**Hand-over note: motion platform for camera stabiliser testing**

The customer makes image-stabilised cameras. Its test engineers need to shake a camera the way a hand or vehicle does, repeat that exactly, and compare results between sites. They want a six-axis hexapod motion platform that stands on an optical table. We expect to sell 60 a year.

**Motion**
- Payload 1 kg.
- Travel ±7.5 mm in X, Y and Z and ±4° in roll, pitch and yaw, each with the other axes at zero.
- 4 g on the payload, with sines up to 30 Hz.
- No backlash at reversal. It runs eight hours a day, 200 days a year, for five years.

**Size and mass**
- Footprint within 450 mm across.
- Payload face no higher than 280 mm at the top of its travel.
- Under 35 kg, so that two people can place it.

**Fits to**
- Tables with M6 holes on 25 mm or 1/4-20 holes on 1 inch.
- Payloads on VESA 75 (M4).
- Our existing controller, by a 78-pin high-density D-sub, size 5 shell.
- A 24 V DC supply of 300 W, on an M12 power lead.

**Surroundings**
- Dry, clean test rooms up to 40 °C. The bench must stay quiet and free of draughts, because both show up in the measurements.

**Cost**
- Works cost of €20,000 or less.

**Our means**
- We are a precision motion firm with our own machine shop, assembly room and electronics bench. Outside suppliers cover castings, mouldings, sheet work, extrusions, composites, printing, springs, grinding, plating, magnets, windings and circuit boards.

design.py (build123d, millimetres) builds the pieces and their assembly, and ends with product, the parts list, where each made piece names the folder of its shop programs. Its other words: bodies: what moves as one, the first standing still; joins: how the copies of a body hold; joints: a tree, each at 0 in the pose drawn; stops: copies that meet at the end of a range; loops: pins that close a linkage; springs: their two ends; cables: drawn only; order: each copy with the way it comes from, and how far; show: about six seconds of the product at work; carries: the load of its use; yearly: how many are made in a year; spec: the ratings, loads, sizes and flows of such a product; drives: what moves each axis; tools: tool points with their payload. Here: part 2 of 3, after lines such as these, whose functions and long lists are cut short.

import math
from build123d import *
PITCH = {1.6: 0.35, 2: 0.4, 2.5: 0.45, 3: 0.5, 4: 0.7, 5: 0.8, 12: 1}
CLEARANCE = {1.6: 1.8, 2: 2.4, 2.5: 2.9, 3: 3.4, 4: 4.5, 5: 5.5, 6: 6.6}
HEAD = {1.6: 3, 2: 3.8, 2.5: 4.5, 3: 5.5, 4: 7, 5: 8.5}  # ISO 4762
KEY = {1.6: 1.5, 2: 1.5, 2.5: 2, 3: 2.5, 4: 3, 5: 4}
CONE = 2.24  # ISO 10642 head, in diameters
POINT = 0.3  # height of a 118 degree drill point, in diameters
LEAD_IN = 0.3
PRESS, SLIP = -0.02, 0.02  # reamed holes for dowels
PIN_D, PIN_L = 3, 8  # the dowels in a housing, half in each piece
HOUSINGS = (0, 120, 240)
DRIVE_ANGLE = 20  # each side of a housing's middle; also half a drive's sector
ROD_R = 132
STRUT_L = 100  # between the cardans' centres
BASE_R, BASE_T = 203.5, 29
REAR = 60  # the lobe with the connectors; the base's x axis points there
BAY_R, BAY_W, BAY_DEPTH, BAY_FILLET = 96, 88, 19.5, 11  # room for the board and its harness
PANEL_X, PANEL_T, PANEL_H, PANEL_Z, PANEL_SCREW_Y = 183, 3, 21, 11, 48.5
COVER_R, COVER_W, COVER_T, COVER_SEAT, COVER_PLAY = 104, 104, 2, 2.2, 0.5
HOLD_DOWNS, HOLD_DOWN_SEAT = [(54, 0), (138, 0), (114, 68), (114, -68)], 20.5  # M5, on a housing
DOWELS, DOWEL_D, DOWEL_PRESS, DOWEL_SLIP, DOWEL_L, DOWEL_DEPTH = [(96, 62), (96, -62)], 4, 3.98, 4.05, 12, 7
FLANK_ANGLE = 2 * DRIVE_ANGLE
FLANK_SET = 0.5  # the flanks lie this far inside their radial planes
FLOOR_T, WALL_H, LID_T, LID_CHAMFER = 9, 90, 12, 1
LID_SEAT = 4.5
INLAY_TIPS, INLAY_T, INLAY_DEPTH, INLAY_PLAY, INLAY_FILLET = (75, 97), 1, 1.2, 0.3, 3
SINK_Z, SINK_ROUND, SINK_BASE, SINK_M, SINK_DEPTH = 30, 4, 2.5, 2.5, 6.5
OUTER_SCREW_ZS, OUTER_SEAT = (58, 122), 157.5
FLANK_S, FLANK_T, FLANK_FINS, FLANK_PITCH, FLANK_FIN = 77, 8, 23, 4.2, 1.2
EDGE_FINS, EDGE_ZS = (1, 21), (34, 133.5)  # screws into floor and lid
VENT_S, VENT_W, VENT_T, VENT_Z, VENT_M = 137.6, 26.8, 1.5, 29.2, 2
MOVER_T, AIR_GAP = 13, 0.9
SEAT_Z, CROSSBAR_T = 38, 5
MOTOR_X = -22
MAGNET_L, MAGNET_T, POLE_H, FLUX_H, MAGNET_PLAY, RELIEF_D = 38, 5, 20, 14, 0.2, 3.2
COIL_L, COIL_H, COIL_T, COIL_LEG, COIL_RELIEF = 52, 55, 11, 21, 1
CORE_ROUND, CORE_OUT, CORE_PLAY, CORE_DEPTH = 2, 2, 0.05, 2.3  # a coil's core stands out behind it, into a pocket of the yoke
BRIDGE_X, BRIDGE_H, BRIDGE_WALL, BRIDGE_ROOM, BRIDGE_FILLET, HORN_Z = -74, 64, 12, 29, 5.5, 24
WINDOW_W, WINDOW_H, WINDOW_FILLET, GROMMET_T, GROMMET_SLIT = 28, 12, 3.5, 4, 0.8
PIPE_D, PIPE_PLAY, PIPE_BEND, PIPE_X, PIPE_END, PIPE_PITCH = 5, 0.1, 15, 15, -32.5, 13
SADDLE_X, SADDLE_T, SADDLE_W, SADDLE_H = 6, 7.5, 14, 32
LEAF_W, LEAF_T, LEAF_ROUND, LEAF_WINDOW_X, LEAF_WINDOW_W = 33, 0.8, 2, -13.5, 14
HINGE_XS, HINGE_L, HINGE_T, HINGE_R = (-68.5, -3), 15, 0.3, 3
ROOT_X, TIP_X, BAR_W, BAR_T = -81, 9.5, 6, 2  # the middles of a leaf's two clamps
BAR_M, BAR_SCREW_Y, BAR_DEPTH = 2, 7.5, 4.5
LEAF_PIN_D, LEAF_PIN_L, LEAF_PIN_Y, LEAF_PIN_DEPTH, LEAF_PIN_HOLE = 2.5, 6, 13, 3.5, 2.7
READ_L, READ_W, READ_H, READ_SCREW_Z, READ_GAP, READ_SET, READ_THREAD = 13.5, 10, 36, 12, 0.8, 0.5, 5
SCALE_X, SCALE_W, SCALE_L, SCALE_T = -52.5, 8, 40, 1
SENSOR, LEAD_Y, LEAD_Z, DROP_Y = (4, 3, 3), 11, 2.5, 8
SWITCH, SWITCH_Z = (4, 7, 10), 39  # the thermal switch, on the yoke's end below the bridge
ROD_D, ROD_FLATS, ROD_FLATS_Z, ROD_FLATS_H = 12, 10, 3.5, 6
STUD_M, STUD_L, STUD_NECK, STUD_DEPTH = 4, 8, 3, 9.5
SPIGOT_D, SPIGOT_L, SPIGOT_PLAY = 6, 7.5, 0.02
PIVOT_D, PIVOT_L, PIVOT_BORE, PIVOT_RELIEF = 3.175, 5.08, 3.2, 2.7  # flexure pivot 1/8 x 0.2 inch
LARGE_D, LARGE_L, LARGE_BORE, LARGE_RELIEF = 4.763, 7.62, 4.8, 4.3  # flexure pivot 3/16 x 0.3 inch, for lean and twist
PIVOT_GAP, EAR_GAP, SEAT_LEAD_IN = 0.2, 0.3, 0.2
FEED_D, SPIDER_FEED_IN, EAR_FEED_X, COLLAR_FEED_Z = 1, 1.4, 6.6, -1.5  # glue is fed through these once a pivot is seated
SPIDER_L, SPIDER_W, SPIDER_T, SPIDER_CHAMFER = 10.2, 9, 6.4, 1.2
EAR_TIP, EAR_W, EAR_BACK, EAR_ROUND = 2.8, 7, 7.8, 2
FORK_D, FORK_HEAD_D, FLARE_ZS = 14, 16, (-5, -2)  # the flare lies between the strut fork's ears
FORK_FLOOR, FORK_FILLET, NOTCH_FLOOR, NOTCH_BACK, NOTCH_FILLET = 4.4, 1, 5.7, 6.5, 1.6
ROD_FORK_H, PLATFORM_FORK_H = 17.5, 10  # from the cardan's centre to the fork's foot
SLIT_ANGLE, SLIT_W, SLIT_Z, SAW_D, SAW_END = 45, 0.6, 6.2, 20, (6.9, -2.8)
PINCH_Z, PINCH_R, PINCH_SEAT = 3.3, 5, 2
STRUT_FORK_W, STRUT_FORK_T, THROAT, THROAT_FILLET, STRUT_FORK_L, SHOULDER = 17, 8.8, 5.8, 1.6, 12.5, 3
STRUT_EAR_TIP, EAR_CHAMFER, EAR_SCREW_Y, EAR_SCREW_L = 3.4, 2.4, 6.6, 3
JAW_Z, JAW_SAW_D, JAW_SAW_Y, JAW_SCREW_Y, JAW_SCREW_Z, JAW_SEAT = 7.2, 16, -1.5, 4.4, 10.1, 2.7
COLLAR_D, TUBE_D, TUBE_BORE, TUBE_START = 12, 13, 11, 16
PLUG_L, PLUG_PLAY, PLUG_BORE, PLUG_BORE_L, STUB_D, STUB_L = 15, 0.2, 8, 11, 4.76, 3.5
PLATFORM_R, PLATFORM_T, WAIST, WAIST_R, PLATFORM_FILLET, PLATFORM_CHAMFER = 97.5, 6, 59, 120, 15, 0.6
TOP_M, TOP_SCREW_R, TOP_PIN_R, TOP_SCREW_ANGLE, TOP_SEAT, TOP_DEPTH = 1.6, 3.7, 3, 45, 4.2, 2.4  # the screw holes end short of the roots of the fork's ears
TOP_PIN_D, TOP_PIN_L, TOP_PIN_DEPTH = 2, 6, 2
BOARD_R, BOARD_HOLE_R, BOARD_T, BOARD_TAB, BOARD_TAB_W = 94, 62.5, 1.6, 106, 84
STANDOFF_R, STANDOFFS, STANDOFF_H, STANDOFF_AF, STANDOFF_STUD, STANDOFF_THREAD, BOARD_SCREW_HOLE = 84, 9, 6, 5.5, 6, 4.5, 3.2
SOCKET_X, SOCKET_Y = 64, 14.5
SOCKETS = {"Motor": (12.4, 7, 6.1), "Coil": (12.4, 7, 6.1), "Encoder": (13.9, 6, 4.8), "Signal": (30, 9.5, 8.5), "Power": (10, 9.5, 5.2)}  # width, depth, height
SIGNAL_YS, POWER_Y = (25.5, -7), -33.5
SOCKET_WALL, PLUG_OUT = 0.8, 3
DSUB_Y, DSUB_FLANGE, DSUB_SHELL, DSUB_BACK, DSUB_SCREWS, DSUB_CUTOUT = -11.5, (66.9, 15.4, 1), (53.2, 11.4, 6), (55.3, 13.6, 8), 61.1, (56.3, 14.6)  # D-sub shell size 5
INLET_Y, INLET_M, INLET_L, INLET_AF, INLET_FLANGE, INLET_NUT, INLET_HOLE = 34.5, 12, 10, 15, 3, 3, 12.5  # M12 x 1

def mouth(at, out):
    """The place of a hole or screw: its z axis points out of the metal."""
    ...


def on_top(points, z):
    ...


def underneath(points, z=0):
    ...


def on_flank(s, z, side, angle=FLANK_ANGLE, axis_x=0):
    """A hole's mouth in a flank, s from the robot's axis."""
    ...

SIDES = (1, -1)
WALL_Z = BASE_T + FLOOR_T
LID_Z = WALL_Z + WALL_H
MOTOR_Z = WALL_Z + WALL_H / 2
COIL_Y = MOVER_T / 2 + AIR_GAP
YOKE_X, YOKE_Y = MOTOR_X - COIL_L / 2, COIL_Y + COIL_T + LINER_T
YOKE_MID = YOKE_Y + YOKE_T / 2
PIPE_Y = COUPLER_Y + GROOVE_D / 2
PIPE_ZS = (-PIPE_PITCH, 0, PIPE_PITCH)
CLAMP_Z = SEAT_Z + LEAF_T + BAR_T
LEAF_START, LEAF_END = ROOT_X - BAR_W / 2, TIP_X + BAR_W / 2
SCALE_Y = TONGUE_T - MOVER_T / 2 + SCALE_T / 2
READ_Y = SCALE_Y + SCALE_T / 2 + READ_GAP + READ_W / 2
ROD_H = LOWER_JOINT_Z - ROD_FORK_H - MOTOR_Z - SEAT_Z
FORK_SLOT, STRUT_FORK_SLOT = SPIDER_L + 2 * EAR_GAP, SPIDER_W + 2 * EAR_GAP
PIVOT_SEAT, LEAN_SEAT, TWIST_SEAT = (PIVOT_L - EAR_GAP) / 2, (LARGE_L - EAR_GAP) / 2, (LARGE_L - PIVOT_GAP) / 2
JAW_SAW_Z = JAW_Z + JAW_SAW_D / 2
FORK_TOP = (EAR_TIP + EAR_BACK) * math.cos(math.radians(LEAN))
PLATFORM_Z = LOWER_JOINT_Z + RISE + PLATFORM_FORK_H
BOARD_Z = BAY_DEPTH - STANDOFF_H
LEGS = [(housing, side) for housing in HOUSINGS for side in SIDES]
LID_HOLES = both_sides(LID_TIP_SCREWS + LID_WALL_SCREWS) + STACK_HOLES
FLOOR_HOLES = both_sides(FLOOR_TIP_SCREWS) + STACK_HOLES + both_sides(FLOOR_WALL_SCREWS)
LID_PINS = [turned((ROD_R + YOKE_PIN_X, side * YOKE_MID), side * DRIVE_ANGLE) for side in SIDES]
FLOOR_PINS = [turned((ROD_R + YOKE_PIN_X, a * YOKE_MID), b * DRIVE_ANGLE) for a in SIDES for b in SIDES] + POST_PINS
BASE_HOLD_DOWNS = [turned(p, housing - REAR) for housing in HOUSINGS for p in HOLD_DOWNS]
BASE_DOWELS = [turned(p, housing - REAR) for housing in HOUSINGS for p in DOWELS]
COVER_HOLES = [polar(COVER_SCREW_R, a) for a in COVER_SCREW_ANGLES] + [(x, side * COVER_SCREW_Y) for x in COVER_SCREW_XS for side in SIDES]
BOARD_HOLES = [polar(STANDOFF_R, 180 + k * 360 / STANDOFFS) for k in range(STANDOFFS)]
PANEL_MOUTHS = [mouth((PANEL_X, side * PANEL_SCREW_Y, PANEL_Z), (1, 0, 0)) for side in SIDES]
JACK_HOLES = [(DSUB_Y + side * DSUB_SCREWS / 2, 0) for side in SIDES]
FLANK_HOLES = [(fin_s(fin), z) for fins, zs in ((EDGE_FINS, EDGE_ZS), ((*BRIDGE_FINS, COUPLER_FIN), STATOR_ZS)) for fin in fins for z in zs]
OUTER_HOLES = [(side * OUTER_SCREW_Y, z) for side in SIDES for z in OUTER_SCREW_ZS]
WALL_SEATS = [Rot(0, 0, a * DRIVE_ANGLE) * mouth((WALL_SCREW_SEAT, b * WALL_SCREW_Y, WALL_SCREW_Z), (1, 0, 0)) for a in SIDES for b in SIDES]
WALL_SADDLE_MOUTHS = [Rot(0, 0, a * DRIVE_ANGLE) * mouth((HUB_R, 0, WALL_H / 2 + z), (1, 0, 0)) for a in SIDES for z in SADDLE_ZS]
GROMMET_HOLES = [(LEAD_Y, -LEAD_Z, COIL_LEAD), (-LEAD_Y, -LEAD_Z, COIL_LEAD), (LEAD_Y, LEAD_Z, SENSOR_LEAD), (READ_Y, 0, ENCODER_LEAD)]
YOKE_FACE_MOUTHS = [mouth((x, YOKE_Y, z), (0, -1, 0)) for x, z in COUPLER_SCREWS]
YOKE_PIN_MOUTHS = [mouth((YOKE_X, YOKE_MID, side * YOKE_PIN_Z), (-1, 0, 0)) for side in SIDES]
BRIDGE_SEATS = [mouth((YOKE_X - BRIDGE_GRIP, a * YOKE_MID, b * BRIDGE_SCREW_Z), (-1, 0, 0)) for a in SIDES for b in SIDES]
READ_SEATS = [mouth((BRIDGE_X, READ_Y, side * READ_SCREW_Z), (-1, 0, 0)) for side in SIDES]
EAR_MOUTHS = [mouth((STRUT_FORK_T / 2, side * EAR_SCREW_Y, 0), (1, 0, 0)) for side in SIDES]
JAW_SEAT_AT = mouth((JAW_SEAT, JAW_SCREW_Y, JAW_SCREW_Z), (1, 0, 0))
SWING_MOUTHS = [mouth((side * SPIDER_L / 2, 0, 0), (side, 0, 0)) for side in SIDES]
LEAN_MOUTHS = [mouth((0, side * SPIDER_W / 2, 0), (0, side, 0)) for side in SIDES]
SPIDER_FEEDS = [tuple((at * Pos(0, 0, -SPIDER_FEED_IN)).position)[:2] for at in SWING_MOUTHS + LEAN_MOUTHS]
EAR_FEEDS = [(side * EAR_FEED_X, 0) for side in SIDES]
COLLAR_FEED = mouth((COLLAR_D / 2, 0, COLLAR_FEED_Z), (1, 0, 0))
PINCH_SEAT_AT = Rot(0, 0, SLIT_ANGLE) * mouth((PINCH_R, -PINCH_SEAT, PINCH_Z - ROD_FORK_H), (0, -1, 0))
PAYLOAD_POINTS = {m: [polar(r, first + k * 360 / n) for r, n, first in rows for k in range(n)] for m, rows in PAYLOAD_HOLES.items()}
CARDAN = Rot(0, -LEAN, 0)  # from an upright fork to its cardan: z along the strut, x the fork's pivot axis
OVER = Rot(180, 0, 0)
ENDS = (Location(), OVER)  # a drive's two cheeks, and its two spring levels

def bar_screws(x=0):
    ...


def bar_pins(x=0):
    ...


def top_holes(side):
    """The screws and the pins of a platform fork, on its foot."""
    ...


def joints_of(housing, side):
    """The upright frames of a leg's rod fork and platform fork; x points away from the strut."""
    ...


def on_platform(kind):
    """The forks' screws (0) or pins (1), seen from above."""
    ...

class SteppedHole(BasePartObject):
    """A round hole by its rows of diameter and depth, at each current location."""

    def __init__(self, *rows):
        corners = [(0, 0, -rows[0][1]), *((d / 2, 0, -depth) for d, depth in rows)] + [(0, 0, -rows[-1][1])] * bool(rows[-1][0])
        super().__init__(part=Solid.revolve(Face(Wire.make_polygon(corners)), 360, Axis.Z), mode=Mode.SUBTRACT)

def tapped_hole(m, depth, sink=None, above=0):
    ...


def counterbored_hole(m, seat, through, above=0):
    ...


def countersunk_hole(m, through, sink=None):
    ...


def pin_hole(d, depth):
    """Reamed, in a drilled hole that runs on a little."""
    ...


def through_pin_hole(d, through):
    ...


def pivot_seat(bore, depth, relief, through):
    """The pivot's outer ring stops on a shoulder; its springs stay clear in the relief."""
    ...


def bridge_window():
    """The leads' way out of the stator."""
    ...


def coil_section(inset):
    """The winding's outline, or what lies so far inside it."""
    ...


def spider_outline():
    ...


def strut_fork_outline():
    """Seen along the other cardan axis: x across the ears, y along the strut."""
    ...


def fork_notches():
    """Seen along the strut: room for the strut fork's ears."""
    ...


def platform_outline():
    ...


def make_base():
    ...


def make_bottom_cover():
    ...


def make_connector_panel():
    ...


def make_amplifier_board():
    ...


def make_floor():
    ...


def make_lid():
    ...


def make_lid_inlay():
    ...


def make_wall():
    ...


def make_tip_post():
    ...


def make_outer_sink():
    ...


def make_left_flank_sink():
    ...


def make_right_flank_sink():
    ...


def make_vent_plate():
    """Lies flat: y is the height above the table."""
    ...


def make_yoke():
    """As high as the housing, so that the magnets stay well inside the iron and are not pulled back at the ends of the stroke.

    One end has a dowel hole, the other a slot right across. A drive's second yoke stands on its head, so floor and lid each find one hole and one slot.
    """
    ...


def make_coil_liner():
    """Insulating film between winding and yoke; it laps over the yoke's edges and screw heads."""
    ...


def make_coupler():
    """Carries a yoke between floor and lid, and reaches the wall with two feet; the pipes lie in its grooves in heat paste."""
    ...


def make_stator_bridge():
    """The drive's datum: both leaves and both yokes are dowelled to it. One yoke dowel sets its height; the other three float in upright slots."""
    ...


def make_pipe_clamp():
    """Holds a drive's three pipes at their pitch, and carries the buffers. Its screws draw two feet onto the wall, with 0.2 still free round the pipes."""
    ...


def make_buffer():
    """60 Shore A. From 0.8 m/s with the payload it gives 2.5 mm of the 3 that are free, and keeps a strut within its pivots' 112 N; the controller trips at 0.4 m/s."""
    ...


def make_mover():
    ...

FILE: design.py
def make_leaf_spring():
    """A wide strip, thinned to a hinge near each end; its thick middle keeps it from buckling or twisting under the strut's side load.

    The pair gives 0.6 N/mm along the stroke. Across it the cardan has 760 N/mm at mid-stroke and 230 at 7.5 mm.
    There the hinges see 300 MPa, and 430 with the rated force on the strut; polished, they bear about 550 for ever.
    """
    with BuildPart() as leaf:
        with BuildSketch():
            with Locations((LEAF_START, 0)):
                RectangleRounded(LEAF_END - LEAF_START, LEAF_W, LEAF_ROUND, align=(Align.MIN, Align.CENTER))
            with Locations((LEAF_WINDOW_X, 0)):  # round the rod
                RectangleRounded(TIP_X - BAR_W / 2 - LEAF_WINDOW_X, LEAF_WINDOW_W, LEAF_ROUND, align=(Align.MIN, Align.CENTER), mode=Mode.SUBTRACT)
            with Locations(*bar_screws(ROOT_X), *bar_screws(TIP_X)):
                Circle(CLEARANCE[BAR_M] / 2, mode=Mode.SUBTRACT)
            with Locations(*bar_pins(ROOT_X), *bar_pins(TIP_X)):
                Circle((LEAF_PIN_D + SLIP) / 2, mode=Mode.SUBTRACT)
        extrude(amount=LEAF_T)
        with BuildSketch(Plane.XZ):
            with Locations(*[(x, HINGE_T) for x in HINGE_XS]):
                RectangleRounded(HINGE_L + 2 * HINGE_R, 3 * HINGE_R, HINGE_R, align=(Align.CENTER, Align.MIN))
        extrude(amount=LEAF_W, both=True, mode=Mode.SUBTRACT)
    return leaf.part


def make_grommet():
    """Holds the four leads in the bridge's window; they are laid in through the slits."""
    with BuildPart() as grommet:
        with BuildSketch():
            add(bridge_window())
            for y, z, d in GROMMET_HOLES:
                with Locations((y, z)):
                    Circle(d / 2, mode=Mode.SUBTRACT)
                    Rectangle(GROMMET_SLIT, WINDOW_H, align=(Align.CENTER, Align.MIN if z > 0 else Align.MAX), mode=Mode.SUBTRACT)
        extrude(amount=GROMMET_T)
    return grommet.part


def make_clamp_bar():
    with BuildPart() as bar:
        with BuildSketch():
            RectangleRounded(BAR_W, LEAF_W, LEAF_ROUND)
            with Locations(*bar_pins()):
                Circle(LEAF_PIN_HOLE / 2, mode=Mode.SUBTRACT)
        extrude(amount=BAR_T)
        with Locations(*on_top(bar_screws(), BAR_T)):
            countersunk_hole(BAR_M, BAR_T)
    return bar.part


def make_rod():
    rod, stud, spigot, neck = ROD_D / 2, STUD_M / 2, (SPIGOT_D - SPIGOT_PLAY) / 2, STUD_NECK / 2
    relief, top = 3 * PITCH[STUD_M], ROD_H + SPIGOT_L
    with BuildPart() as part:
        with BuildSketch(Plane.XZ):
            Polygon((0, -STUD_L), (stud - 0.5, -STUD_L), (stud, 0.5 - STUD_L), (stud, -relief), (neck, -relief), (neck, 0), (rod - LEAD_IN, 0), (rod, LEAD_IN), (rod, ROD_H - LEAD_IN),
                    (rod - LEAD_IN, ROD_H), (spigot, ROD_H), (spigot, top - 0.5), (spigot - 0.5, top), (0, top), align=None)
        revolve(axis=Axis.Z)
        with Locations((0, 0, ROD_FLATS_Z)), PolarLocations(ROD_FLATS / 2, 2):  # spanner flats
            Box(ROD_D, ROD_D, ROD_FLATS_H, align=(Align.MIN, Align.CENTER, Align.MIN), mode=Mode.SUBTRACT)
    return part.part


# ---------------------------------------------------------------- legs and platform


def fork(height):
    """A round fork whose ears lean with the strut; the origin is the cardan's centre. It flares, to give the outer ear a full root."""
    far, up, foot, head = 2 * FORK_D, (Align.CENTER, Align.CENTER, Align.MIN), FORK_D / 2, FORK_HEAD_D / 2
    with BuildPart() as part:
        with BuildSketch(Plane.XZ):
            Polygon((0, -height), (foot - LEAD_IN, -height), (foot, LEAD_IN - height), (foot, FLARE_ZS[0]), (head, FLARE_ZS[1]), (head, FORK_TOP + 1), (0, FORK_TOP + 1), align=None)
        revolve(axis=Axis.Z)
        with Locations(CARDAN * Pos(0, 0, EAR_TIP), CARDAN * Rot(0, 90, 0) * Pos(0, 0, EAR_BACK)):
            Box(far, far, far, align=up, mode=Mode.SUBTRACT)
        with BuildSketch(Plane(CARDAN * Rot(90, 0, 0))):
            with Locations((0, -FORK_FLOOR)):
                RectangleRounded(FORK_SLOT, far, FORK_FILLET, align=(Align.CENTER, Align.MIN))
        extrude(amount=far, both=True, mode=Mode.SUBTRACT)
        with BuildSketch(Plane(CARDAN).offset(-NOTCH_FLOOR)):
            add(fork_notches())
        extrude(amount=far, mode=Mode.SUBTRACT)
        crown = [(CARDAN * Pos((FORK_SLOT / 2 + EAR_BACK) / 2, side * EAR_W / 2, EAR_TIP)).position for side in SIDES]  # of the outer ear
        fillet([part.edges().sort_by_distance(at)[0] for at in crown], EAR_ROUND)
        with Locations(CARDAN * Rot(0, 90, 0)):
            Cylinder(PIVOT_BORE / 2, far, mode=Mode.SUBTRACT)
        with Locations(*[CARDAN * at for at in on_top(EAR_FEEDS, EAR_TIP)]):
            SteppedHole((FEED_D, 0), (FEED_D, EAR_TIP))
    return part.part


def make_rod_fork():
    blank, slit = fork(ROD_FORK_H), Rot(0, 0, SLIT_ANGLE) * Pos(0, 0, -ROD_FORK_H)
    with BuildPart() as part:
        add(blank)
        with Locations(*underneath([(0, 0)], -ROD_FORK_H)):
            SteppedHole((SPIGOT_D + 1, 0), (SPIGOT_D, 0.5), (SPIGOT_D, SPIGOT_L + 0.5))
        with BuildSketch(Plane(slit * Rot(90, 0, 0))):  # sawn along and half across: an M2 screw draws the freed half ring onto the spigot
            with Locations((SAW_END[0] + FORK_D / 2, SAW_END[1])):
                SlotCenterToCenter(FORK_D, SAW_D)
        extrude(amount=SLIT_W / 2, both=True, mode=Mode.SUBTRACT)
        with Locations(slit * Pos(0, -SLIT_W / 2, SLIT_Z)):
            Box(2 * FORK_D, FORK_D, SLIT_W, align=(Align.CENTER, Align.MIN, Align.MIN), mode=Mode.SUBTRACT)
        with Locations(PINCH_SEAT_AT):
            counterbored_hole(2, 0, PINCH_SEAT, above=FORK_D)
            SteppedHole((2, PINCH_SEAT), (2, FORK_D))
    return part.part


def platform_fork(side):
    blank, (screws, pins) = fork(PLATFORM_FORK_H), top_holes(side)
    with BuildPart() as part:
        add(blank)
        with Locations(*underneath(screws, -PLATFORM_FORK_H)):
            tapped_hole(TOP_M, TOP_DEPTH)
        with Locations(*underneath(pins, -PLATFORM_FORK_H)):
            pin_hole(TOP_PIN_D + SLIP, TOP_PIN_DEPTH)
    return part.part


def make_left_platform_fork():
    return platform_fork(1)


def make_right_platform_fork():
    left = platform_fork(1)
    with BuildPart() as part:
        add(left)
        mirror(about=Plane.XZ, mode=Mode.REPLACE)
    return part.part


def make_spider():
    with BuildPart() as spider:
        extrude(spider_outline(), SPIDER_T / 2, both=True)
        for turn, relief in (((0, 90, 0), PIVOT_RELIEF), ((90, 0, 0), LARGE_RELIEF)):
            Cylinder(relief / 2, SPIDER_L, rotation=turn, mode=Mode.SUBTRACT)
        with Locations(*SWING_MOUTHS):
            pivot_seat(PIVOT_BORE, PIVOT_SEAT, PIVOT_RELIEF, PIVOT_SEAT + 0.1)
        with Locations(*LEAN_MOUTHS):
            pivot_seat(LARGE_BORE, LEAN_SEAT, LARGE_RELIEF, LEAN_SEAT + 0.1)
        with Locations(*on_top(SPIDER_FEEDS, SPIDER_T / 2)):
            SteppedHole((FEED_D, 0), (FEED_D, SPIDER_T / 2))
    return spider.part


def make_strut_fork():
    """z runs along the strut, y through the ears. Its throat clears the other fork's ears wherever the drives stand."""
    with BuildPart() as part:
        with BuildSketch(Plane.YZ):
            add(strut_fork_outline())
        extrude(amount=STRUT_FORK_T / 2, both=True)
        chamfer(part.edges().group_by(Axis.Z)[0].filter_by(Axis.Y), EAR_CHAMFER)
        Cylinder(LARGE_BORE / 2, STRUT_FORK_W, rotation=(90, 0, 0), mode=Mode.SUBTRACT)
        with Locations((0, 0, STRUT_FORK_L)):
            pivot_seat(LARGE_BORE, TWIST_SEAT, LARGE_RELIEF, STRUT_FORK_L)
        with Locations(*EAR_MOUTHS):
            SteppedHole((1.6, 0), (1.6, STRUT_FORK_T / 2))  # M1.6
        with BuildSketch(Plane.YZ):  # sawn half across, and along to well past the seat: an M1.6 screw draws the freed jaw onto the strut's end
            with Locations((JAW_SAW_Y + STRUT_FORK_W / 2, JAW_SAW_Z)):
                SlotCenterToCenter(STRUT_FORK_W, JAW_SAW_D)
        extrude(amount=SLIT_W / 2, both=True, mode=Mode.SUBTRACT)
        with Locations((SLIT_W / 2, 0, JAW_Z)):
            Box(STRUT_FORK_T, STRUT_FORK_W, SLIT_W, align=(Align.MAX, Align.CENTER, Align.MIN), mode=Mode.SUBTRACT)
        with Locations(JAW_SEAT_AT):
            counterbored_hole(1.6, 0, JAW_SEAT, above=STRUT_FORK_T)
            SteppedHole((1.6, JAW_SEAT), (1.6, STRUT_FORK_T))
    return part.part


def fitting_profile(face):
    """Half section of a tube's end fitting, from its face round to the floor of its hollow; z = 0 is the tube's end."""
    collar, plug, bore = COLLAR_D / 2, (TUBE_BORE - PLUG_PLAY) / 2, PLUG_BORE / 2
    return [(collar - 0.5, face), (collar, face + 0.5), (collar, 0), (plug, 0), (plug, PLUG_L - 0.5), (plug - 0.5, PLUG_L), (bore, PLUG_L), (bore, PLUG_L - PLUG_BORE_L), (0, PLUG_L - PLUG_BORE_L - POINT * PLUG_BORE)]


def make_lower_fitting():
    face, tip, pin = STRUT_FORK_L - TUBE_START, STRUT_FORK_L - STUB_L - TUBE_START, STUB_D / 2
    with BuildPart() as fitting:
        with BuildSketch(Plane.XZ):
            Polygon((0, tip), (pin - LEAD_IN, tip), (pin, tip + LEAD_IN), (pin, face), *fitting_profile(face), align=None)
        revolve(axis=Axis.Z)
    return fitting.part


def make_upper_fitting():
    face = STRUT_FORK_L + PIVOT_GAP - TUBE_START
    with BuildPart() as fitting:
        with BuildSketch(Plane.XZ):
            Polygon((0, face), *fitting_profile(face), align=None)
        revolve(axis=Axis.Z)
        with Locations(*underneath([(0, 0)], face)):
            pivot_seat(LARGE_BORE, TWIST_SEAT, LARGE_RELIEF, PLUG_L - face)
        with Locations(COLLAR_FEED):
            SteppedHole((FEED_D, 0), (FEED_D, COLLAR_D / 2))
    return fitting.part


def make_platform():
    with BuildPart() as platform:
        extrude(platform_outline(), PLATFORM_T)
        chamfer(platform.edges().filter_by(Plane.XY), PLATFORM_CHAMFER)
        for m, points in PAYLOAD_POINTS.items():  # tapped through
            with Locations(*on_top(points, PLATFORM_T)):
                Hole(m / 2)
        with Locations(*on_top(on_platform(0), PLATFORM_T)):
            counterbored_hole(TOP_M, PLATFORM_T - TOP_SEAT, PLATFORM_T)
        with Locations(*on_top(on_platform(1), PLATFORM_T)):
            through_pin_hole(TOP_PIN_D + SLIP, PLATFORM_T)
    return platform.part


# ---------------------------------------------------------------- bought parts


def hex_socket(key, depth, z):
    with BuildSketch(Plane.XY.offset(z - depth)) as socket:
        RegularPolygon(key / 2, 6, major_radius=False)
    return socket.sketch


def make_cap_screw(m, length):
    head = HEAD[m] / 2
    with BuildPart() as screw:
        with BuildSketch(Plane.XZ):
            Polygon((0, -length), (0.38 * m, -length), (m / 2, 0.12 * m - length), (m / 2, 0), (head, 0), (head, 0.9 * m), (head - 0.1 * m, m), (0, m), align=None)
        revolve(axis=Axis.Z)
        extrude(hex_socket(KEY[m], 0.55 * m, m), m, mode=Mode.SUBTRACT)
    return screw.part


def make_countersunk_screw(m, length):
    with BuildPart() as screw:
        with BuildSketch(Plane.XZ):
            Polygon((0, -length), (0.4 * m, -length), (m / 2, 0.1 * m - length), (m / 2, (1 - CONE) * m / 2), (CONE * m / 2, 0), (0, 0), align=None)
        revolve(axis=Axis.Z)
        extrude(hex_socket(0.63 * m, 0.44 * m, 0), m, mode=Mode.SUBTRACT)
    return screw.part


def make_dowel(d, length):
    with BuildPart() as dowel:
        Cylinder(d / 2, length, align=(Align.CENTER, Align.CENTER, Align.MIN))
        chamfer(dowel.edges().filter_by(GeomType.CIRCLE), 0.1 * d)
    return dowel.part


def make_standoff():
    up, down, undercut = (Align.CENTER, Align.CENTER, Align.MIN), (Align.CENTER, Align.CENTER, Align.MAX), 1.5 * PITCH[3]
    with BuildPart() as standoff:
        Cylinder(0.59 * STANDOFF_AF, STANDOFF_H, align=up)
        chamfer(standoff.edges().filter_by(GeomType.CIRCLE), 0.08 * STANDOFF_AF)
        with BuildSketch():
            RegularPolygon(STANDOFF_AF / 2, 6, major_radius=False, rotation=30)
        extrude(amount=STANDOFF_H, mode=Mode.INTERSECT)
        with Locations((0, 0, STANDOFF_H)):
            Cylinder(3 / 2, STANDOFF_THREAD, align=down, mode=Mode.SUBTRACT)
        Cylinder(3 / 2 - 0.65 * PITCH[3], undercut, align=down)
        with Locations((0, 0, -undercut)):
            Cylinder(3 / 2, STANDOFF_STUD - undercut, align=down)
        chamfer(standoff.edges().group_by(Axis.Z)[0], 0.6 * PITCH[3])
    return standoff.part


def make_pivot_sleeve(d, length):
    """The fixed half of a cross-spring pivot; z = 0 is the middle of the pivot, and its springs are not drawn."""
    with BuildPart() as sleeve:
        with BuildSketch(Plane.XY.offset(PIVOT_GAP / 2)):
            Circle(d / 2)
            Circle(0.34 * d, mode=Mode.SUBTRACT)
        extrude(amount=(length - PIVOT_GAP) / 2)
    return sleeve.part


def make_pivot_core(d, length):
    """The turning half, whose core reaches into the fixed sleeve."""
    with BuildPart() as core:
        with Locations((0, 0, -PIVOT_GAP / 2)):
            Cylinder(d / 2, (length - PIVOT_GAP) / 2, align=(Align.CENTER, Align.CENTER, Align.MAX))
        Cylinder(0.34 * d - 0.03, length)
        Hole(0.22 * d)
    return core.part


def make_strut_tube():
    with BuildPart() as tube:
        Cylinder(TUBE_D / 2, STRUT_L - 2 * TUBE_START, align=(Align.CENTER, Align.CENTER, Align.MIN))
        Hole(TUBE_BORE / 2)
    return tube.part


def make_coil():
    """The winding, and the insulating core that it is wound on."""
    with BuildPart() as coil:
        for inset, depth in ((0, COIL_T), (COIL_LEG, COIL_T + CORE_OUT)):
            with BuildSketch(Plane.XZ):
                add(coil_section(inset))
            extrude(amount=-depth)
        chamfer(coil.edges().group_by(Axis.Y)[-1], LEAD_IN)
    return coil.part


def make_block(*sizes):
    with BuildPart() as block:
        Box(*sizes)
        chamfer(block.edges(), 0.2)
    return block.part


def make_heat_pipe():
    with BuildPart() as pipe:
        with BuildLine() as path:
            FilletPolyline((PIPE_END, PIPE_Y), (PIPE_X, PIPE_Y), (PIPE_X, -PIPE_Y), (PIPE_END, -PIPE_Y), radius=PIPE_BEND)
        with BuildSketch(Plane.YZ.offset(PIPE_END)):
            with Locations((PIPE_Y, 0)):
                Circle(PIPE_D / 2)
        sweep(path=path.line)
    return pipe.part


def make_read_head():
    """Reads through its -y face."""
    with BuildPart() as head:
        Box(READ_L, READ_W, READ_H, align=(Align.MIN, Align.CENTER, Align.CENTER))
        chamfer(head.edges().filter_by(Axis.X), 1)
        with Locations(*[mouth((0, 0, side * READ_SCREW_Z), (-1, 0, 0)) for side in SIDES]):
            SteppedHole((3, 0), (3, READ_THREAD))
    return head.part


def make_socket(kind):
    """A side-entry board socket; its mouth is at x = 0 and faces -x. The slot in its roof takes the plug's key."""
    (width, depth, height), front = SOCKETS[kind], (Align.MIN, Align.CENTER, Align.MIN)
    with BuildPart() as socket:
        Box(depth, width, height, align=front)
        with Locations((0, 0, SOCKET_WALL)):
            Box(depth - 1.5, width - 2 * SOCKET_WALL, height - 2 * SOCKET_WALL, align=front, mode=Mode.SUBTRACT)
            Box(depth - 1.5, 2, height, align=front, mode=Mode.SUBTRACT)
    return socket.part


def make_plug(kind):
    (width, depth, height), front = SOCKETS[kind], (Align.MIN, Align.CENTER, Align.MIN)
    with BuildPart() as plug:
        with Locations((-PLUG_OUT, 0, SOCKET_WALL)):
            Box(PLUG_OUT + depth - 1.5, width - 2 * SOCKET_WALL, height - 2 * SOCKET_WALL, align=front)
            Box(PLUG_OUT + depth - 1.5, 1.8, height - SOCKET_WALL, align=front)
    return plug.part


def make_dsub():
    with BuildPart() as dsub:
        with BuildSketch():
            RectangleRounded(*DSUB_FLANGE[:2], 1)
            with GridLocations(DSUB_SCREWS, 0, 2, 1):
                Circle(BOARD_SCREW_HOLE / 2, mode=Mode.SUBTRACT)
        extrude(amount=DSUB_FLANGE[2])
        with BuildSketch():
            RectangleRounded(*DSUB_BACK[:2], 2)
        extrude(amount=-DSUB_BACK[2])
        with BuildSketch(Plane.XY.offset(DSUB_FLANGE[2])) as shell:
            Trapezoid(*DSUB_SHELL[:2], 80)
            fillet(shell.vertices(), 2.5)
            offset(amount=-0.5, mode=Mode.SUBTRACT)
        extrude(amount=DSUB_SHELL[2])
        with BuildSketch(Plane.XY.offset(DSUB_FLANGE[2])):
            for row, count in enumerate((20, 19, 20, 19)):
                with Locations((0, (row - 1.5) * 2.08)), GridLocations(2.41, 0, count, 1):
                    Circle(0.38)
        extrude(amount=DSUB_SHELL[2] - 1)
    return dsub.part


def make_power_inlet():
    with BuildPart() as inlet:
        extrude(hex_socket(INLET_AF, 0, 0), INLET_FLANGE)
        with Locations((0, 0, -INLET_L)):
            Cylinder(INLET_M / 2, 2 * INLET_L + INLET_FLANGE, align=(Align.CENTER, Align.CENTER, Align.MIN))
        with BuildSketch(Plane.XY.offset(INLET_FLANGE + 1)):
            Circle(4.2)
            with PolarLocations(2.5, 4, 45):
                Circle(0.75, mode=Mode.SUBTRACT)
        extrude(amount=INLET_L, mode=Mode.SUBTRACT)
    return inlet.part


def make_inlet_nut():
    with BuildPart() as nut:
        extrude(hex_socket(INLET_AF, 0, 0), -INLET_NUT)
        Hole(INLET_M / 2)
    return nut.part


# ---------------------------------------------------------------- places

BASE_AT = Rot(0, 0, REAR)
PANEL_AT = BASE_AT * Location(Plane.YZ.offset(PANEL_X)) * Pos(0, PANEL_Z)

BOARD_AT = BASE_AT * Pos(0, 0, BOARD_Z) * OVER
HOUSING_AT = [Rot(0, 0, housing) for housing in HOUSINGS]
INLAY_AT = [h * Pos(0, 0, LID_Z + LID_T - INLAY_DEPTH) * lie for h, lie in zip(HOUSING_AT, (Location(), Location(), Pos(0, 0, INLAY_T) * OVER))]
SECTOR_AT = [Rot(0, 0, housing + side * DRIVE_ANGLE) for housing, side in LEGS]
DRIVE_AT = [at * Pos(ROD_R, 0, MOTOR_Z) for at in SECTOR_AT]
FLANK_AT = [Rot(0, 0, housing + side * FLANK_ANGLE) * Pos(0, -side * FLANK_SET) for housing, side in LEGS]
VENT_AT = [at * Pos(VENT_S, 0) * Rot(0, 0, 90 + 90 * side) * Rot(90, 0, 0) for at, (_, side) in zip(FLANK_AT, LEGS)]
LOWER_AT, UPPER_AT = zip(*(joints_of(*leg) for leg in LEGS))
CARDAN_AT = [at * CARDAN for pair in zip(LOWER_AT, UPPER_AT) for at in pair]
SWING_PIVOTS, LEAN_PIVOTS = ([at * Pos(0, 0, EAR_GAP / 2) for at in mouths] for mouths in (SWING_MOUTHS, LEAN_MOUTHS))
TWIST = Pos(0, 0, STRUT_FORK_L + PIVOT_GAP / 2)
SOCKET_AT = {kind: [at * Pos(SOCKET_X, y, BOARD_Z - BOARD_T) * OVER for at in SECTOR_AT] for kind, y in (("Motor", SOCKET_Y), ("Encoder", 0), ("Coil", -SOCKET_Y))}
SOCKET_AT |= {kind: [BOARD_AT * Pos(BOARD_TAB - 1, y, BOARD_T) * Rot(0, 0, 180) for y in ys] for kind, ys in (("Signal", SIGNAL_YS), ("Power", (POWER_Y,)))}

if __name__ == "__main__":
    floor, wall, tip_post, lid, inlay, vent, buffer = make_floor(), make_wall(), make_tip_post(), make_lid(), make_lid_inlay(), make_vent_plate(), make_buffer()
    outer_sink, left_sink, right_sink = make_outer_sink(), make_left_flank_sink(), make_right_flank_sink()
    yoke, coupler, bridge, coil, liner, pipe, pipe_clamp = make_yoke(), make_coupler(), make_stator_bridge(), make_coil(), make_coil_liner(), make_heat_pipe(), make_pipe_clamp()
    mover, leaf, bar, rod, head, grommet = make_mover(), make_leaf_spring(), make_clamp_bar(), make_rod(), make_read_head(), make_grommet()
    pole, flux = make_block(MAGNET_L, MAGNET_T, POLE_H), make_block(MAGNET_L, MAGNET_T, FLUX_H)
    scale_strip, sensor, switch = make_block(SCALE_W, SCALE_T, SCALE_L), make_block(*SENSOR), make_block(*SWITCH)
    rod_fork, left_fork, right_fork, spider, strut_fork = make_rod_fork(), make_left_platform_fork(), make_right_platform_fork(), make_spider(), make_strut_fork()
    lower_fitting, upper_fitting, tube = make_lower_fitting(), make_upper_fitting(), make_strut_tube()
    sleeve, lean_sleeve, twist_sleeve = make_pivot_sleeve(PIVOT_D, PIVOT_L), make_pivot_sleeve(LARGE_D, LARGE_L), make_pivot_sleeve(LARGE_D, LARGE_L)
    core, lean_core, twist_core = make_pivot_core(PIVOT_D, PIVOT_L), make_pivot_core(LARGE_D, LARGE_L), make_pivot_core(LARGE_D, LARGE_L)
    standoff, dowel, pin, leaf_pin, top_pin = make_standoff(), make_dowel(DOWEL_D, DOWEL_L), make_dowel(PIN_D, PIN_L), make_dowel(LEAF_PIN_D, LEAF_PIN_L), make_dowel(TOP_PIN_D, TOP_PIN_L)
    cap = {size: make_cap_screw(*size) for size in ((1.6, EAR_SCREW_L), (1.6, 6), (2, 6), (2.5, 8), (3, 5), (3, 8), (3, 12), (3, 16), (4, 12), (4, 16), (5, 16))}
    sunk = {size: make_countersunk_screw(*size) for size in ((2, 6), (3, 8), (3, 16), (4, 16))}
    socket, plug = {kind: make_socket(kind) for kind in SOCKETS}, {kind: make_plug(kind) for kind in SOCKETS}
    assembly = Compound(children=[
        BASE_AT * make_base(),  # Base-1
        BASE_AT * Pos(0, 0, COVER_SEAT - COVER_T) * make_bottom_cover(),  # Bottom cover-1
        *[BASE_AT * at * sunk[3, 8] for at in underneath(COVER_HOLES, COVER_SEAT - COVER_T)],  # Cover screw
        PANEL_AT * make_connector_panel(),  # Connector panel-1
        *[BASE_AT * at * Pos(0, 0, PANEL_T) * cap[3, 8] for at in PANEL_MOUTHS],  # Panel screw
        PANEL_AT * Pos(DSUB_Y, 0, PANEL_T) * make_dsub(),  # Data connector-1
        *[PANEL_AT * at * standoff for at in on_top(JACK_HOLES, PANEL_T + DSUB_FLANGE[2])],  # Jack post
        PANEL_AT * Pos(INLET_Y, 0, PANEL_T) * make_power_inlet(),  # Power inlet-1
        PANEL_AT * Pos(INLET_Y, 0) * make_inlet_nut(),  # Inlet nut-1
        *[BASE_AT * at * standoff for at in underneath(BOARD_HOLES, BAY_DEPTH)],  # Standoff
        BOARD_AT * make_amplifier_board(),  # Amplifier board-1
        *[BOARD_AT * at * cap[3, 5] for at in on_top(BOARD_HOLES, BOARD_T)],  # Board screw
        *[at * socket["Motor"] for at in SOCKET_AT["Motor"]],  # Motor socket
        *[at * plug["Motor"] for at in SOCKET_AT["Motor"]],  # Motor plug
        *[at * socket["Coil"] for at in SOCKET_AT["Coil"]],  # Coil socket
        *[at * plug["Coil"] for at in SOCKET_AT["Coil"]],  # Coil plug
        *[at * socket["Encoder"] for at in SOCKET_AT["Encoder"]],  # Encoder socket
        *[at * plug["Encoder"] for at in SOCKET_AT["Encoder"]],  # Encoder plug
        *[at * socket["Signal"] for at in SOCKET_AT["Signal"]],  # Signal socket
        *[at * plug["Signal"] for at in SOCKET_AT["Signal"]],  # Signal plug
        *[at * socket["Power"] for at in SOCKET_AT["Power"]],  # Power socket
        *[at * plug["Power"] for at in SOCKET_AT["Power"]],  # Power plug
        *[BASE_AT * at * dowel for at in on_top(BASE_DOWELS, BASE_T - DOWEL_DEPTH)],  # Housing dowel
        *[BASE_AT * at * cap[5, 16] for at in underneath(BASE_HOLD_DOWNS, HOLD_DOWN_SEAT)],  # Hold-down screw
        *[h * Pos(0, 0, BASE_T) * floor for h in HOUSING_AT],  # Floor
        *[h * Pos(0, 0, WALL_Z) * wall for h in HOUSING_AT],  # Wall
        *[h * Pos(0, 0, WALL_Z) * tip_post for h in HOUSING_AT],  # Tip post
        *[h * Pos(0, 0, LID_Z) * lid for h in HOUSING_AT],  # Lid
        *[at * inlay for at in INLAY_AT],  # Lid inlay
        *[h * at * sunk[4, 16] for h in HOUSING_AT for at in underneath(FLOOR_HOLES, BASE_T)],  # Floor screw
        *[h * at * pin for h in HOUSING_AT for at in on_top(FLOOR_PINS, WALL_Z - PIN_L / 2)],  # Floor dowel
        *[h * at * cap[4, 16] for h in HOUSING_AT for at in on_top(LID_HOLES, LID_Z + LID_T - LID_SEAT)],  # Lid screw
        *[h * at * pin for h in HOUSING_AT for at in on_top(LID_PINS, LID_Z - PIN_L / 2)],  # Lid dowel
        *[h * Pos(0, 0, WALL_Z) * at * cap[4, 12] for h in HOUSING_AT for at in WALL_SEATS],  # Wall screw
        *[s * Pos(0, 0, SINK_Z) * outer_sink for s in SECTOR_AT],  # Outer sink
        *[s * mouth((OUTER_SEAT, y, z), (1, 0, 0)) * cap[2.5, 8] for s in SECTOR_AT for y, z in OUTER_HOLES],  # Outer sink screw
        *[f * Pos(FLANK_S, 0, SINK_Z) * left_sink for f in FLANK_AT[0::2]],  # Left flank sink
        *[f * Pos(FLANK_S, 0, SINK_Z) * right_sink for f in FLANK_AT[1::2]],  # Right flank sink
        *[Rot(0, 0, h) * on_flank(s, z, side) * Pos(0, 0, SINK_BASE) * cap[2.5, 8] for h, side in LEGS for s, z in FLANK_HOLES],  # Flank sink screw
        *[at * vent for at in VENT_AT],  # Vent plate
        *[at * Pos(0, z, VENT_T) * sunk[2, 6] for at in VENT_AT for z in EDGE_ZS],  # Vent screw
        *[d * pipe_clamp for d in DRIVE_AT],  # Pipe clamp
        *[h * Pos(0, 0, WALL_Z) * at * Pos(0, 0, -LEAD_IN) * sunk[3, 16] for h in HOUSING_AT for at in WALL_SADDLE_MOUTHS],  # Pipe screw
        *[d * e * Pos(TIP_X, 0, SADDLE_H / 2) * buffer for d in DRIVE_AT for e in ENDS],  # Buffer
        *[d * e * yoke for d in DRIVE_AT for e in ENDS],  # Yoke
        *[d * e * coupler for d in DRIVE_AT for e in ENDS],  # Coupler
        *[d * e * at * Pos(0, 0, -LEAD_IN) * sunk[3, 16] for d in DRIVE_AT for e in ENDS for at in YOKE_FACE_MOUTHS],  # Coupler screw
        *[d * e * Pos(MOTOR_X, YOKE_Y) * Plane.XZ.location * liner for d in DRIVE_AT for e in ENDS],  # Coil liner
        *[d * e * Pos(MOTOR_X, COIL_Y) * coil for d in DRIVE_AT for e in ENDS],  # Coil
        *[d * Pos(YOKE_X - SENSOR[0] / 2, LEAD_Y, LEAD_Z) * sensor for d in DRIVE_AT],  # Thermistor
        *[d * Pos(YOKE_X - SWITCH[0] / 2, -side * YOKE_MID, -SWITCH_Z) * switch for d, (_, side) in zip(DRIVE_AT, LEGS)],  # Thermal switch
        *[d * Pos(0, 0, z) * pipe for d in DRIVE_AT for z in PIPE_ZS],  # Heat pipe
        *[d * bridge for d in DRIVE_AT],  # Stator bridge
        *[d * at * cap[3, 12] for d in DRIVE_AT for at in BRIDGE_SEATS],  # Bridge screw
        *[d * e * at * Pos(0, 0, -PIN_L / 2) * pin for d in DRIVE_AT for e in ENDS for at in YOKE_PIN_MOUTHS],  # Bridge dowel
        *[d * Pos(BRIDGE_X + BRIDGE_WALL, READ_Y) * head for d in DRIVE_AT],  # Encoder head
        *[d * at * cap[3, 16] for d in DRIVE_AT for at in READ_SEATS],  # Encoder screw
        *[d * mover for d in DRIVE_AT],  # Mover
        *[d * e * Pos(MOTOR_X, (MOVER_T - MAGNET_T) / 2, side * (POLE_H + FLUX_H) / 2) * pole for d in DRIVE_AT for e in ENDS for side in SIDES],  # Pole magnet
        *[d * e * Pos(MOTOR_X, (MOVER_T - MAGNET_T) / 2) * flux for d in DRIVE_AT for e in ENDS],  # Flux magnet
        *[d * Pos(SCALE_X, SCALE_Y) * scale_strip for d in DRIVE_AT],  # Encoder scale
        *[d * e * Pos(0, 0, SEAT_Z) * leaf for d in DRIVE_AT for e in ENDS],  # Leaf spring
        *[d * e * at * leaf_pin for d in DRIVE_AT for x in (ROOT_X, TIP_X) for e in ENDS for at in on_top(bar_pins(x), SEAT_Z - LEAF_PIN_DEPTH)],  # Leaf dowel
        *[d * e * Pos(x, 0, SEAT_Z + LEAF_T) * bar for d in DRIVE_AT for x in (ROOT_X, TIP_X) for e in ENDS],  # Clamp bar
        *[d * e * at * sunk[BAR_M, 6] for d in DRIVE_AT for x in (ROOT_X, TIP_X) for e in ENDS for at in on_top(bar_screws(x), CLAMP_Z)],  # Bar screw
        *[d * Location(Plane.YZ.offset(BRIDGE_X)) * grommet for d in DRIVE_AT],  # Grommet
        *[d * Pos(0, 0, SEAT_Z) * rod for d in DRIVE_AT],  # Rod
        *[at * rod_fork for at in LOWER_AT],  # Rod fork
        *[at * PINCH_SEAT_AT * cap[2, 6] for at in LOWER_AT],  # Pinch screw
        *[at * spider for at in CARDAN_AT],  # Spider
        *[at * p * sleeve for at in CARDAN_AT for p in SWING_PIVOTS],  # Pivot sleeve
        *[at * p * core for at in CARDAN_AT for p in SWING_PIVOTS],  # Pivot core
        *[at * p * lean_sleeve for at in CARDAN_AT for p in LEAN_PIVOTS],  # Lean sleeve
        *[at * p * lean_core for at in CARDAN_AT for p in LEAN_PIVOTS],  # Lean core
        *[at * strut_fork for at in CARDAN_AT],  # Strut fork
        *[at * mouth((LARGE_D / 2 + EAR_SCREW_L, side * EAR_SCREW_Y, 0), (1, 0, 0)) * cap[1.6, EAR_SCREW_L] for at in CARDAN_AT for side in SIDES],  # Ear screw
        *[at * JAW_SEAT_AT * cap[1.6, 6] for at in CARDAN_AT],  # Jaw screw
        *[at * Pos(0, 0, TUBE_START) * lower_fitting for at in CARDAN_AT[0::2]],  # Lower fitting
        *[at * Pos(0, 0, TUBE_START) * tube for at in CARDAN_AT[0::2]],  # Strut tube
        *[at * Pos(0, 0, TUBE_START) * upper_fitting for at in CARDAN_AT[1::2]],  # Upper fitting
        *[at * TWIST * twist_sleeve for at in CARDAN_AT[1::2]],  # Twist sleeve
        *[at * TWIST * twist_core for at in CARDAN_AT[1::2]],  # Twist core
        *[at * left_fork for at in UPPER_AT[0::2]],  # Left platform fork
        *[at * right_fork for at in UPPER_AT[1::2]],  # Right platform fork
        Pos(0, 0, PLATFORM_Z) * make_platform(),  # Platform-1
        *[at * cap[1.6, 6] for at in on_top(on_platform(0), PLATFORM_Z + TOP_SEAT)],  # Platform screw
        *[at * top_pin for at in on_top(on_platform(1), PLATFORM_Z - TOP_PIN_DEPTH)],  # Platform pin
    ])


# ---------------------------------------------------------------- product

NICKEL, STEEL, BLUE = "#c6c2ba satin nickel", "#c6c2ba stainless steel", "#1b4a9a anodised aluminium"
AL, EXTRUDED, TURNING, SHEET = "aluminium 6061-T6", "aluminium 6063-T6", "stainless steel 303", "stainless steel 304"
MADE = {
    "Base": (AL, NICKEL), "Bottom cover": (SHEET, STEEL), "Connector panel": (SHEET, STEEL), "Amplifier board": ("FR4", "green plastic"),
    "Floor": (TURNING, STEEL), "Wall": (AL, NICKEL), "Tip post": (TURNING, STEEL), "Lid": (AL, NICKEL), "Lid inlay": ("aluminium 5052-H32", NICKEL), "Vent plate": (SHEET, STEEL),
    "Outer sink": (EXTRUDED, BLUE), "Left flank sink": (EXTRUDED, BLUE), "Right flank sink": (EXTRUDED, BLUE), "Buffer": ("rubber NBR", "black rubber"),
    "Yoke": ("mild steel S235", "nickel"), "Coupler": (AL, "aluminium"), "Pipe clamp": (AL, "aluminium"), "Stator bridge": (TURNING, STEEL), "Grommet": ("rubber NBR", "black rubber"),
    "Mover": ("aluminium 7075-T6", "aluminium"), "Leaf spring": ("stainless spring steel 301", STEEL), "Clamp bar": (SHEET, STEEL), "Rod": (TURNING, STEEL),
    "Rod fork": ("aluminium 7075-T6", NICKEL), "Left platform fork": (TURNING, STEEL), "Right platform fork": (TURNING, STEEL), "Strut fork": (TURNING, STEEL), "Spider": (TURNING, STEEL),
    "Lower fitting": ("titanium grade 2", "titanium"), "Upper fitting": ("titanium grade 2", "titanium"),
    "Platform": (AL, "#7d8487 anodised aluminium"),
    "Coil liner": ("PET", "white plastic"),
}
STANDARD = {
    "Cover screw": "ISO10642 M3x8", "Panel screw": "ISO4762 M3x8", "Board screw": "ISO4762 M3x5", "Housing dowel": "ISO2338 4x12", "Hold-down screw": "ISO4762 M5x16",
    "Floor screw": "ISO10642 M4x16", "Lid screw": "ISO4762 M4x16", "Wall screw": "ISO4762 M4x12", "Floor dowel": "ISO2338 3x8", "Lid dowel": "ISO2338 3x8", "Bridge dowel": "ISO2338 3x8",
    "Outer sink screw": "ISO4762 M2.5x8", "Flank sink screw": "ISO4762 M2.5x8", "Vent screw": "ISO10642 M2x6", "Coupler screw": "ISO10642 M3x16", "Bridge screw": "ISO4762 M3x12",
    "Pipe screw": "ISO10642 M3x16", "Encoder screw": "ISO4762 M3x16", "Bar screw": "ISO10642 M2x6", "Leaf dowel": "ISO2338 2.5x6", "Pinch screw": "ISO4762 M2x6", "Ear screw": "ISO4762 M1.6x3",
    "Jaw screw": "ISO4762 M1.6x6", "Platform screw": "ISO4762 M1.6x6", "Platform pin": "ISO2338 2x6",
}


def thread(m, start, end, male=False):
    return {"male": male, "d": m, "pitch": PITCH[m], "from": list(start), "to": list(end)}


def unit(name, material, finish, grams, **more):
    return {"bought": name, "material": material, "finish": finish, "grams": grams, **more}


PIVOT = "flexure pivot 3.175 x 5.08, cantilever cross-spring bearing, 15 deg, 56 N"
# The lean pivot is ordered with the small pivot's spring strip. Half again as long and as wide, its springs turn half again as far at the same stress, and bear the same load.
LEAN_PIVOT = "flexure pivot 4.763 x 7.62, cantilever cross-spring bearing, light springs, 22 deg, 56 N"
TWIST_PIVOT = "flexure pivot 4.763 x 7.62, cantilever cross-spring bearing, 15 deg, 125 N"
POST = unit("male-female hexagon standoff M3 x 6 + 6, 5.5 across flats, brass", "brass", "brass", 1.4,
            threads=[thread(3, (0, 0, -1.5 * PITCH[3]), (0, 0, -STANDOFF_STUD), True), thread(3, (0, 0, STANDOFF_H), (0, 0, STANDOFF_H - STANDOFF_THREAD))])
CONNECTORS = {"Motor": ("JST XH 4-pole, 3 A", 0.6), "Coil": ("JST XH 4-pole, 3 A", 0.6), "Encoder": ("JST PH 6-pole, 2 A", 0.5), "Signal": ("JST PUD 28-pole, 3 A", 2.5), "Power": ("XT30 2-pole, 15 A", 1.5)}
PIECES = {name: {"folder": name.lower().replace(" ", "_"), "material": material, "finish": finish} for name, (material, finish) in MADE.items()}
PIECES["Leaf spring"]["flexible"] = True
PIECES["Rod"]["threads"] = [thread(STUD_M, (0, 0, -3 * PITCH[STUD_M]), (0, 0, -STUD_L), True)]
PIECES["Mover"]["threads"] = [thread(STUD_M, (0, 0, SEAT_Z), (0, 0, SEAT_Z - STUD_DEPTH))]
PIECES |= {name: {"bought": size, "finish": "blackened steel" if "sink" in name else STEEL} for name, size in STANDARD.items()}
PIECES |= {f"{kind} {half}": unit(f"connector {name}, {half}", "PA6", "white plastic", grams) for kind, (name, grams) in CONNECTORS.items() for half in ("socket", "plug")}
PIECES |= {
    "Standoff": POST, "Jack post": POST,
    "Data connector": unit("D-sub connector HD 78, male, crimp contacts", "steel", "nickel", 24),
    "Power inlet": unit("circular connector M12 T, 4 pins, panel plug, 63 V, 12 A a pin", "brass", "nickel", 14, threads=[thread(INLET_M, (0, 0, 0), (0, 0, -INLET_L), True)]),
    "Inlet nut": unit("panel nut M12 x 1, 15 across flats", "brass", "nickel", 2, threads=[thread(INLET_M, (0, 0, 0), (0, 0, -INLET_NUT))]),
    "Coil": unit("self-bonded flat voice coil 52 x 55 x 11 on a glass-epoxy core, 470 turns, 2.6 ohm, 9.8 mH, 24 V, 3 A peak, class F", "copper", "copper", 163),
    # The flux runs straight through the paddle: opposite pole magnets point the same way, the upper pair against the lower; the flux magnets point to their face's north pole.
    "Pole magnet": unit("neodymium block magnet 38 x 20 x 5, N48SH, magnetised through its thickness", "NdFeB", "nickel", 28.5),
    "Flux magnet": unit("neodymium block magnet 38 x 14 x 5, N48SH, magnetised across its width", "NdFeB", "nickel", 20),
    "Thermistor": unit("NTC thermistor 10 k, with leads", "epoxy", "black plastic", 0.3),
    "Thermal switch": unit("bimetal thermal switch 10 x 7 x 4, insulated, with leads, opens at 60 +/- 5 C, closes again above 45 C", "PA6", "black plastic", 0.8),
    "Heat pipe": unit("heat pipe 5 x 140, bent to a U", "copper", "copper", 9),
    "Encoder head": unit("absolute linear encoder read head, 5 nm, BiSS-C, 5 V 0.15 A", "aluminium", "black paint", 16,
                         threads=[thread(3, (0, 0, side * READ_SCREW_Z), (READ_THREAD, 0, side * READ_SCREW_Z)) for side in SIDES]),
    "Encoder scale": unit("absolute linear encoder scale 40 x 8 x 1", "glass", "gold", 0.8),
    "Strut tube": unit("roll-wrapped carbon fibre tube 13 x 11, 68 long", "carbon fibre", "#46484a plastic", 4),
    "Pivot sleeve": unit(PIVOT, "stainless steel 420", STEEL, 0.06), "Pivot core": unit(PIVOT, "stainless steel 420", STEEL, 0.14),
    "Lean sleeve": unit(LEAN_PIVOT, "stainless steel 420", STEEL, 0.2), "Lean core": unit(LEAN_PIVOT, "stainless steel 420", STEEL, 0.45),
    "Twist sleeve": unit(TWIST_PIVOT, "stainless steel 420", STEEL, 0.2), "Twist core": unit(TWIST_PIVOT, "stainless steel 420", STEEL, 0.45),
}


def of(piece, k, each=1):
    """The copies of a piece that belong to leg, cardan or housing k, counted from 0."""
    return [f"{piece}-{k * each + n + 1}" for n in range(each)]


def one(piece, k):
    return f"{piece}-{k + 1}"


def point(place, at=(0, 0, 0)):
    return [round(v, 4) for v in (place * Pos(*at)).position]


def way(place, direction):
    return [round(a - b, 6) for a, b in zip((place * Pos(*direction)).position, place.position)]


def put(copies, direction=None, travel=0, place=Location()):
    return {"put": [copies] if isinstance(copies, str) else copies} | ({"from": way(place, direction), "travel": travel} if direction else {})


def group(name, steps):
    return {"group": name, "steps": steps}


def platform_fork_of(k):
    return one(("Left platform fork", "Right platform fork")[k % 2], k // 2)


def inner_cheek(k):
    """The cheek of drive k that lies away from the flank, counted from 0."""
    return 2 * k + 1 - k % 2


X, Y, UP, DOWN, IN = (1, 0, 0), (0, 1, 0), (0, 0, 1), (0, 0, -1), (-1, 0, 0)
bodies, joins, joints, loops, stops, springs, drives, cables = {"frame": ["Base-1"]}, [], [], [], [], [], [], []
bodies["platform"] = ["Platform-1", *of("Left platform fork", 0, 3), *of("Right platform fork", 0, 3), *of("Platform screw", 0, 12), *of("Platform pin", 0, 12)]
joins += [[copy, "Base-1", "press"] for copy in of("Housing dowel", 0, 6)]
for h in range(3):
    joins += [[one("Lid inlay", h), one("Lid", h), "glue"]]
    joins += [[copy, one(plate, h), "press"] for plate, pins in (("Floor", FLOOR_PINS), ("Lid", LID_PINS)) for copy in of(f"{plate} dowel", h, len(pins))]
for kind, places in SOCKET_AT.items():
    for k in range(len(places)):
        joins += [[one(f"{kind} socket", k), "Amplifier board-1", "solder"], [one(f"{kind} plug", k), one(f"{kind} socket", k), "press"]]
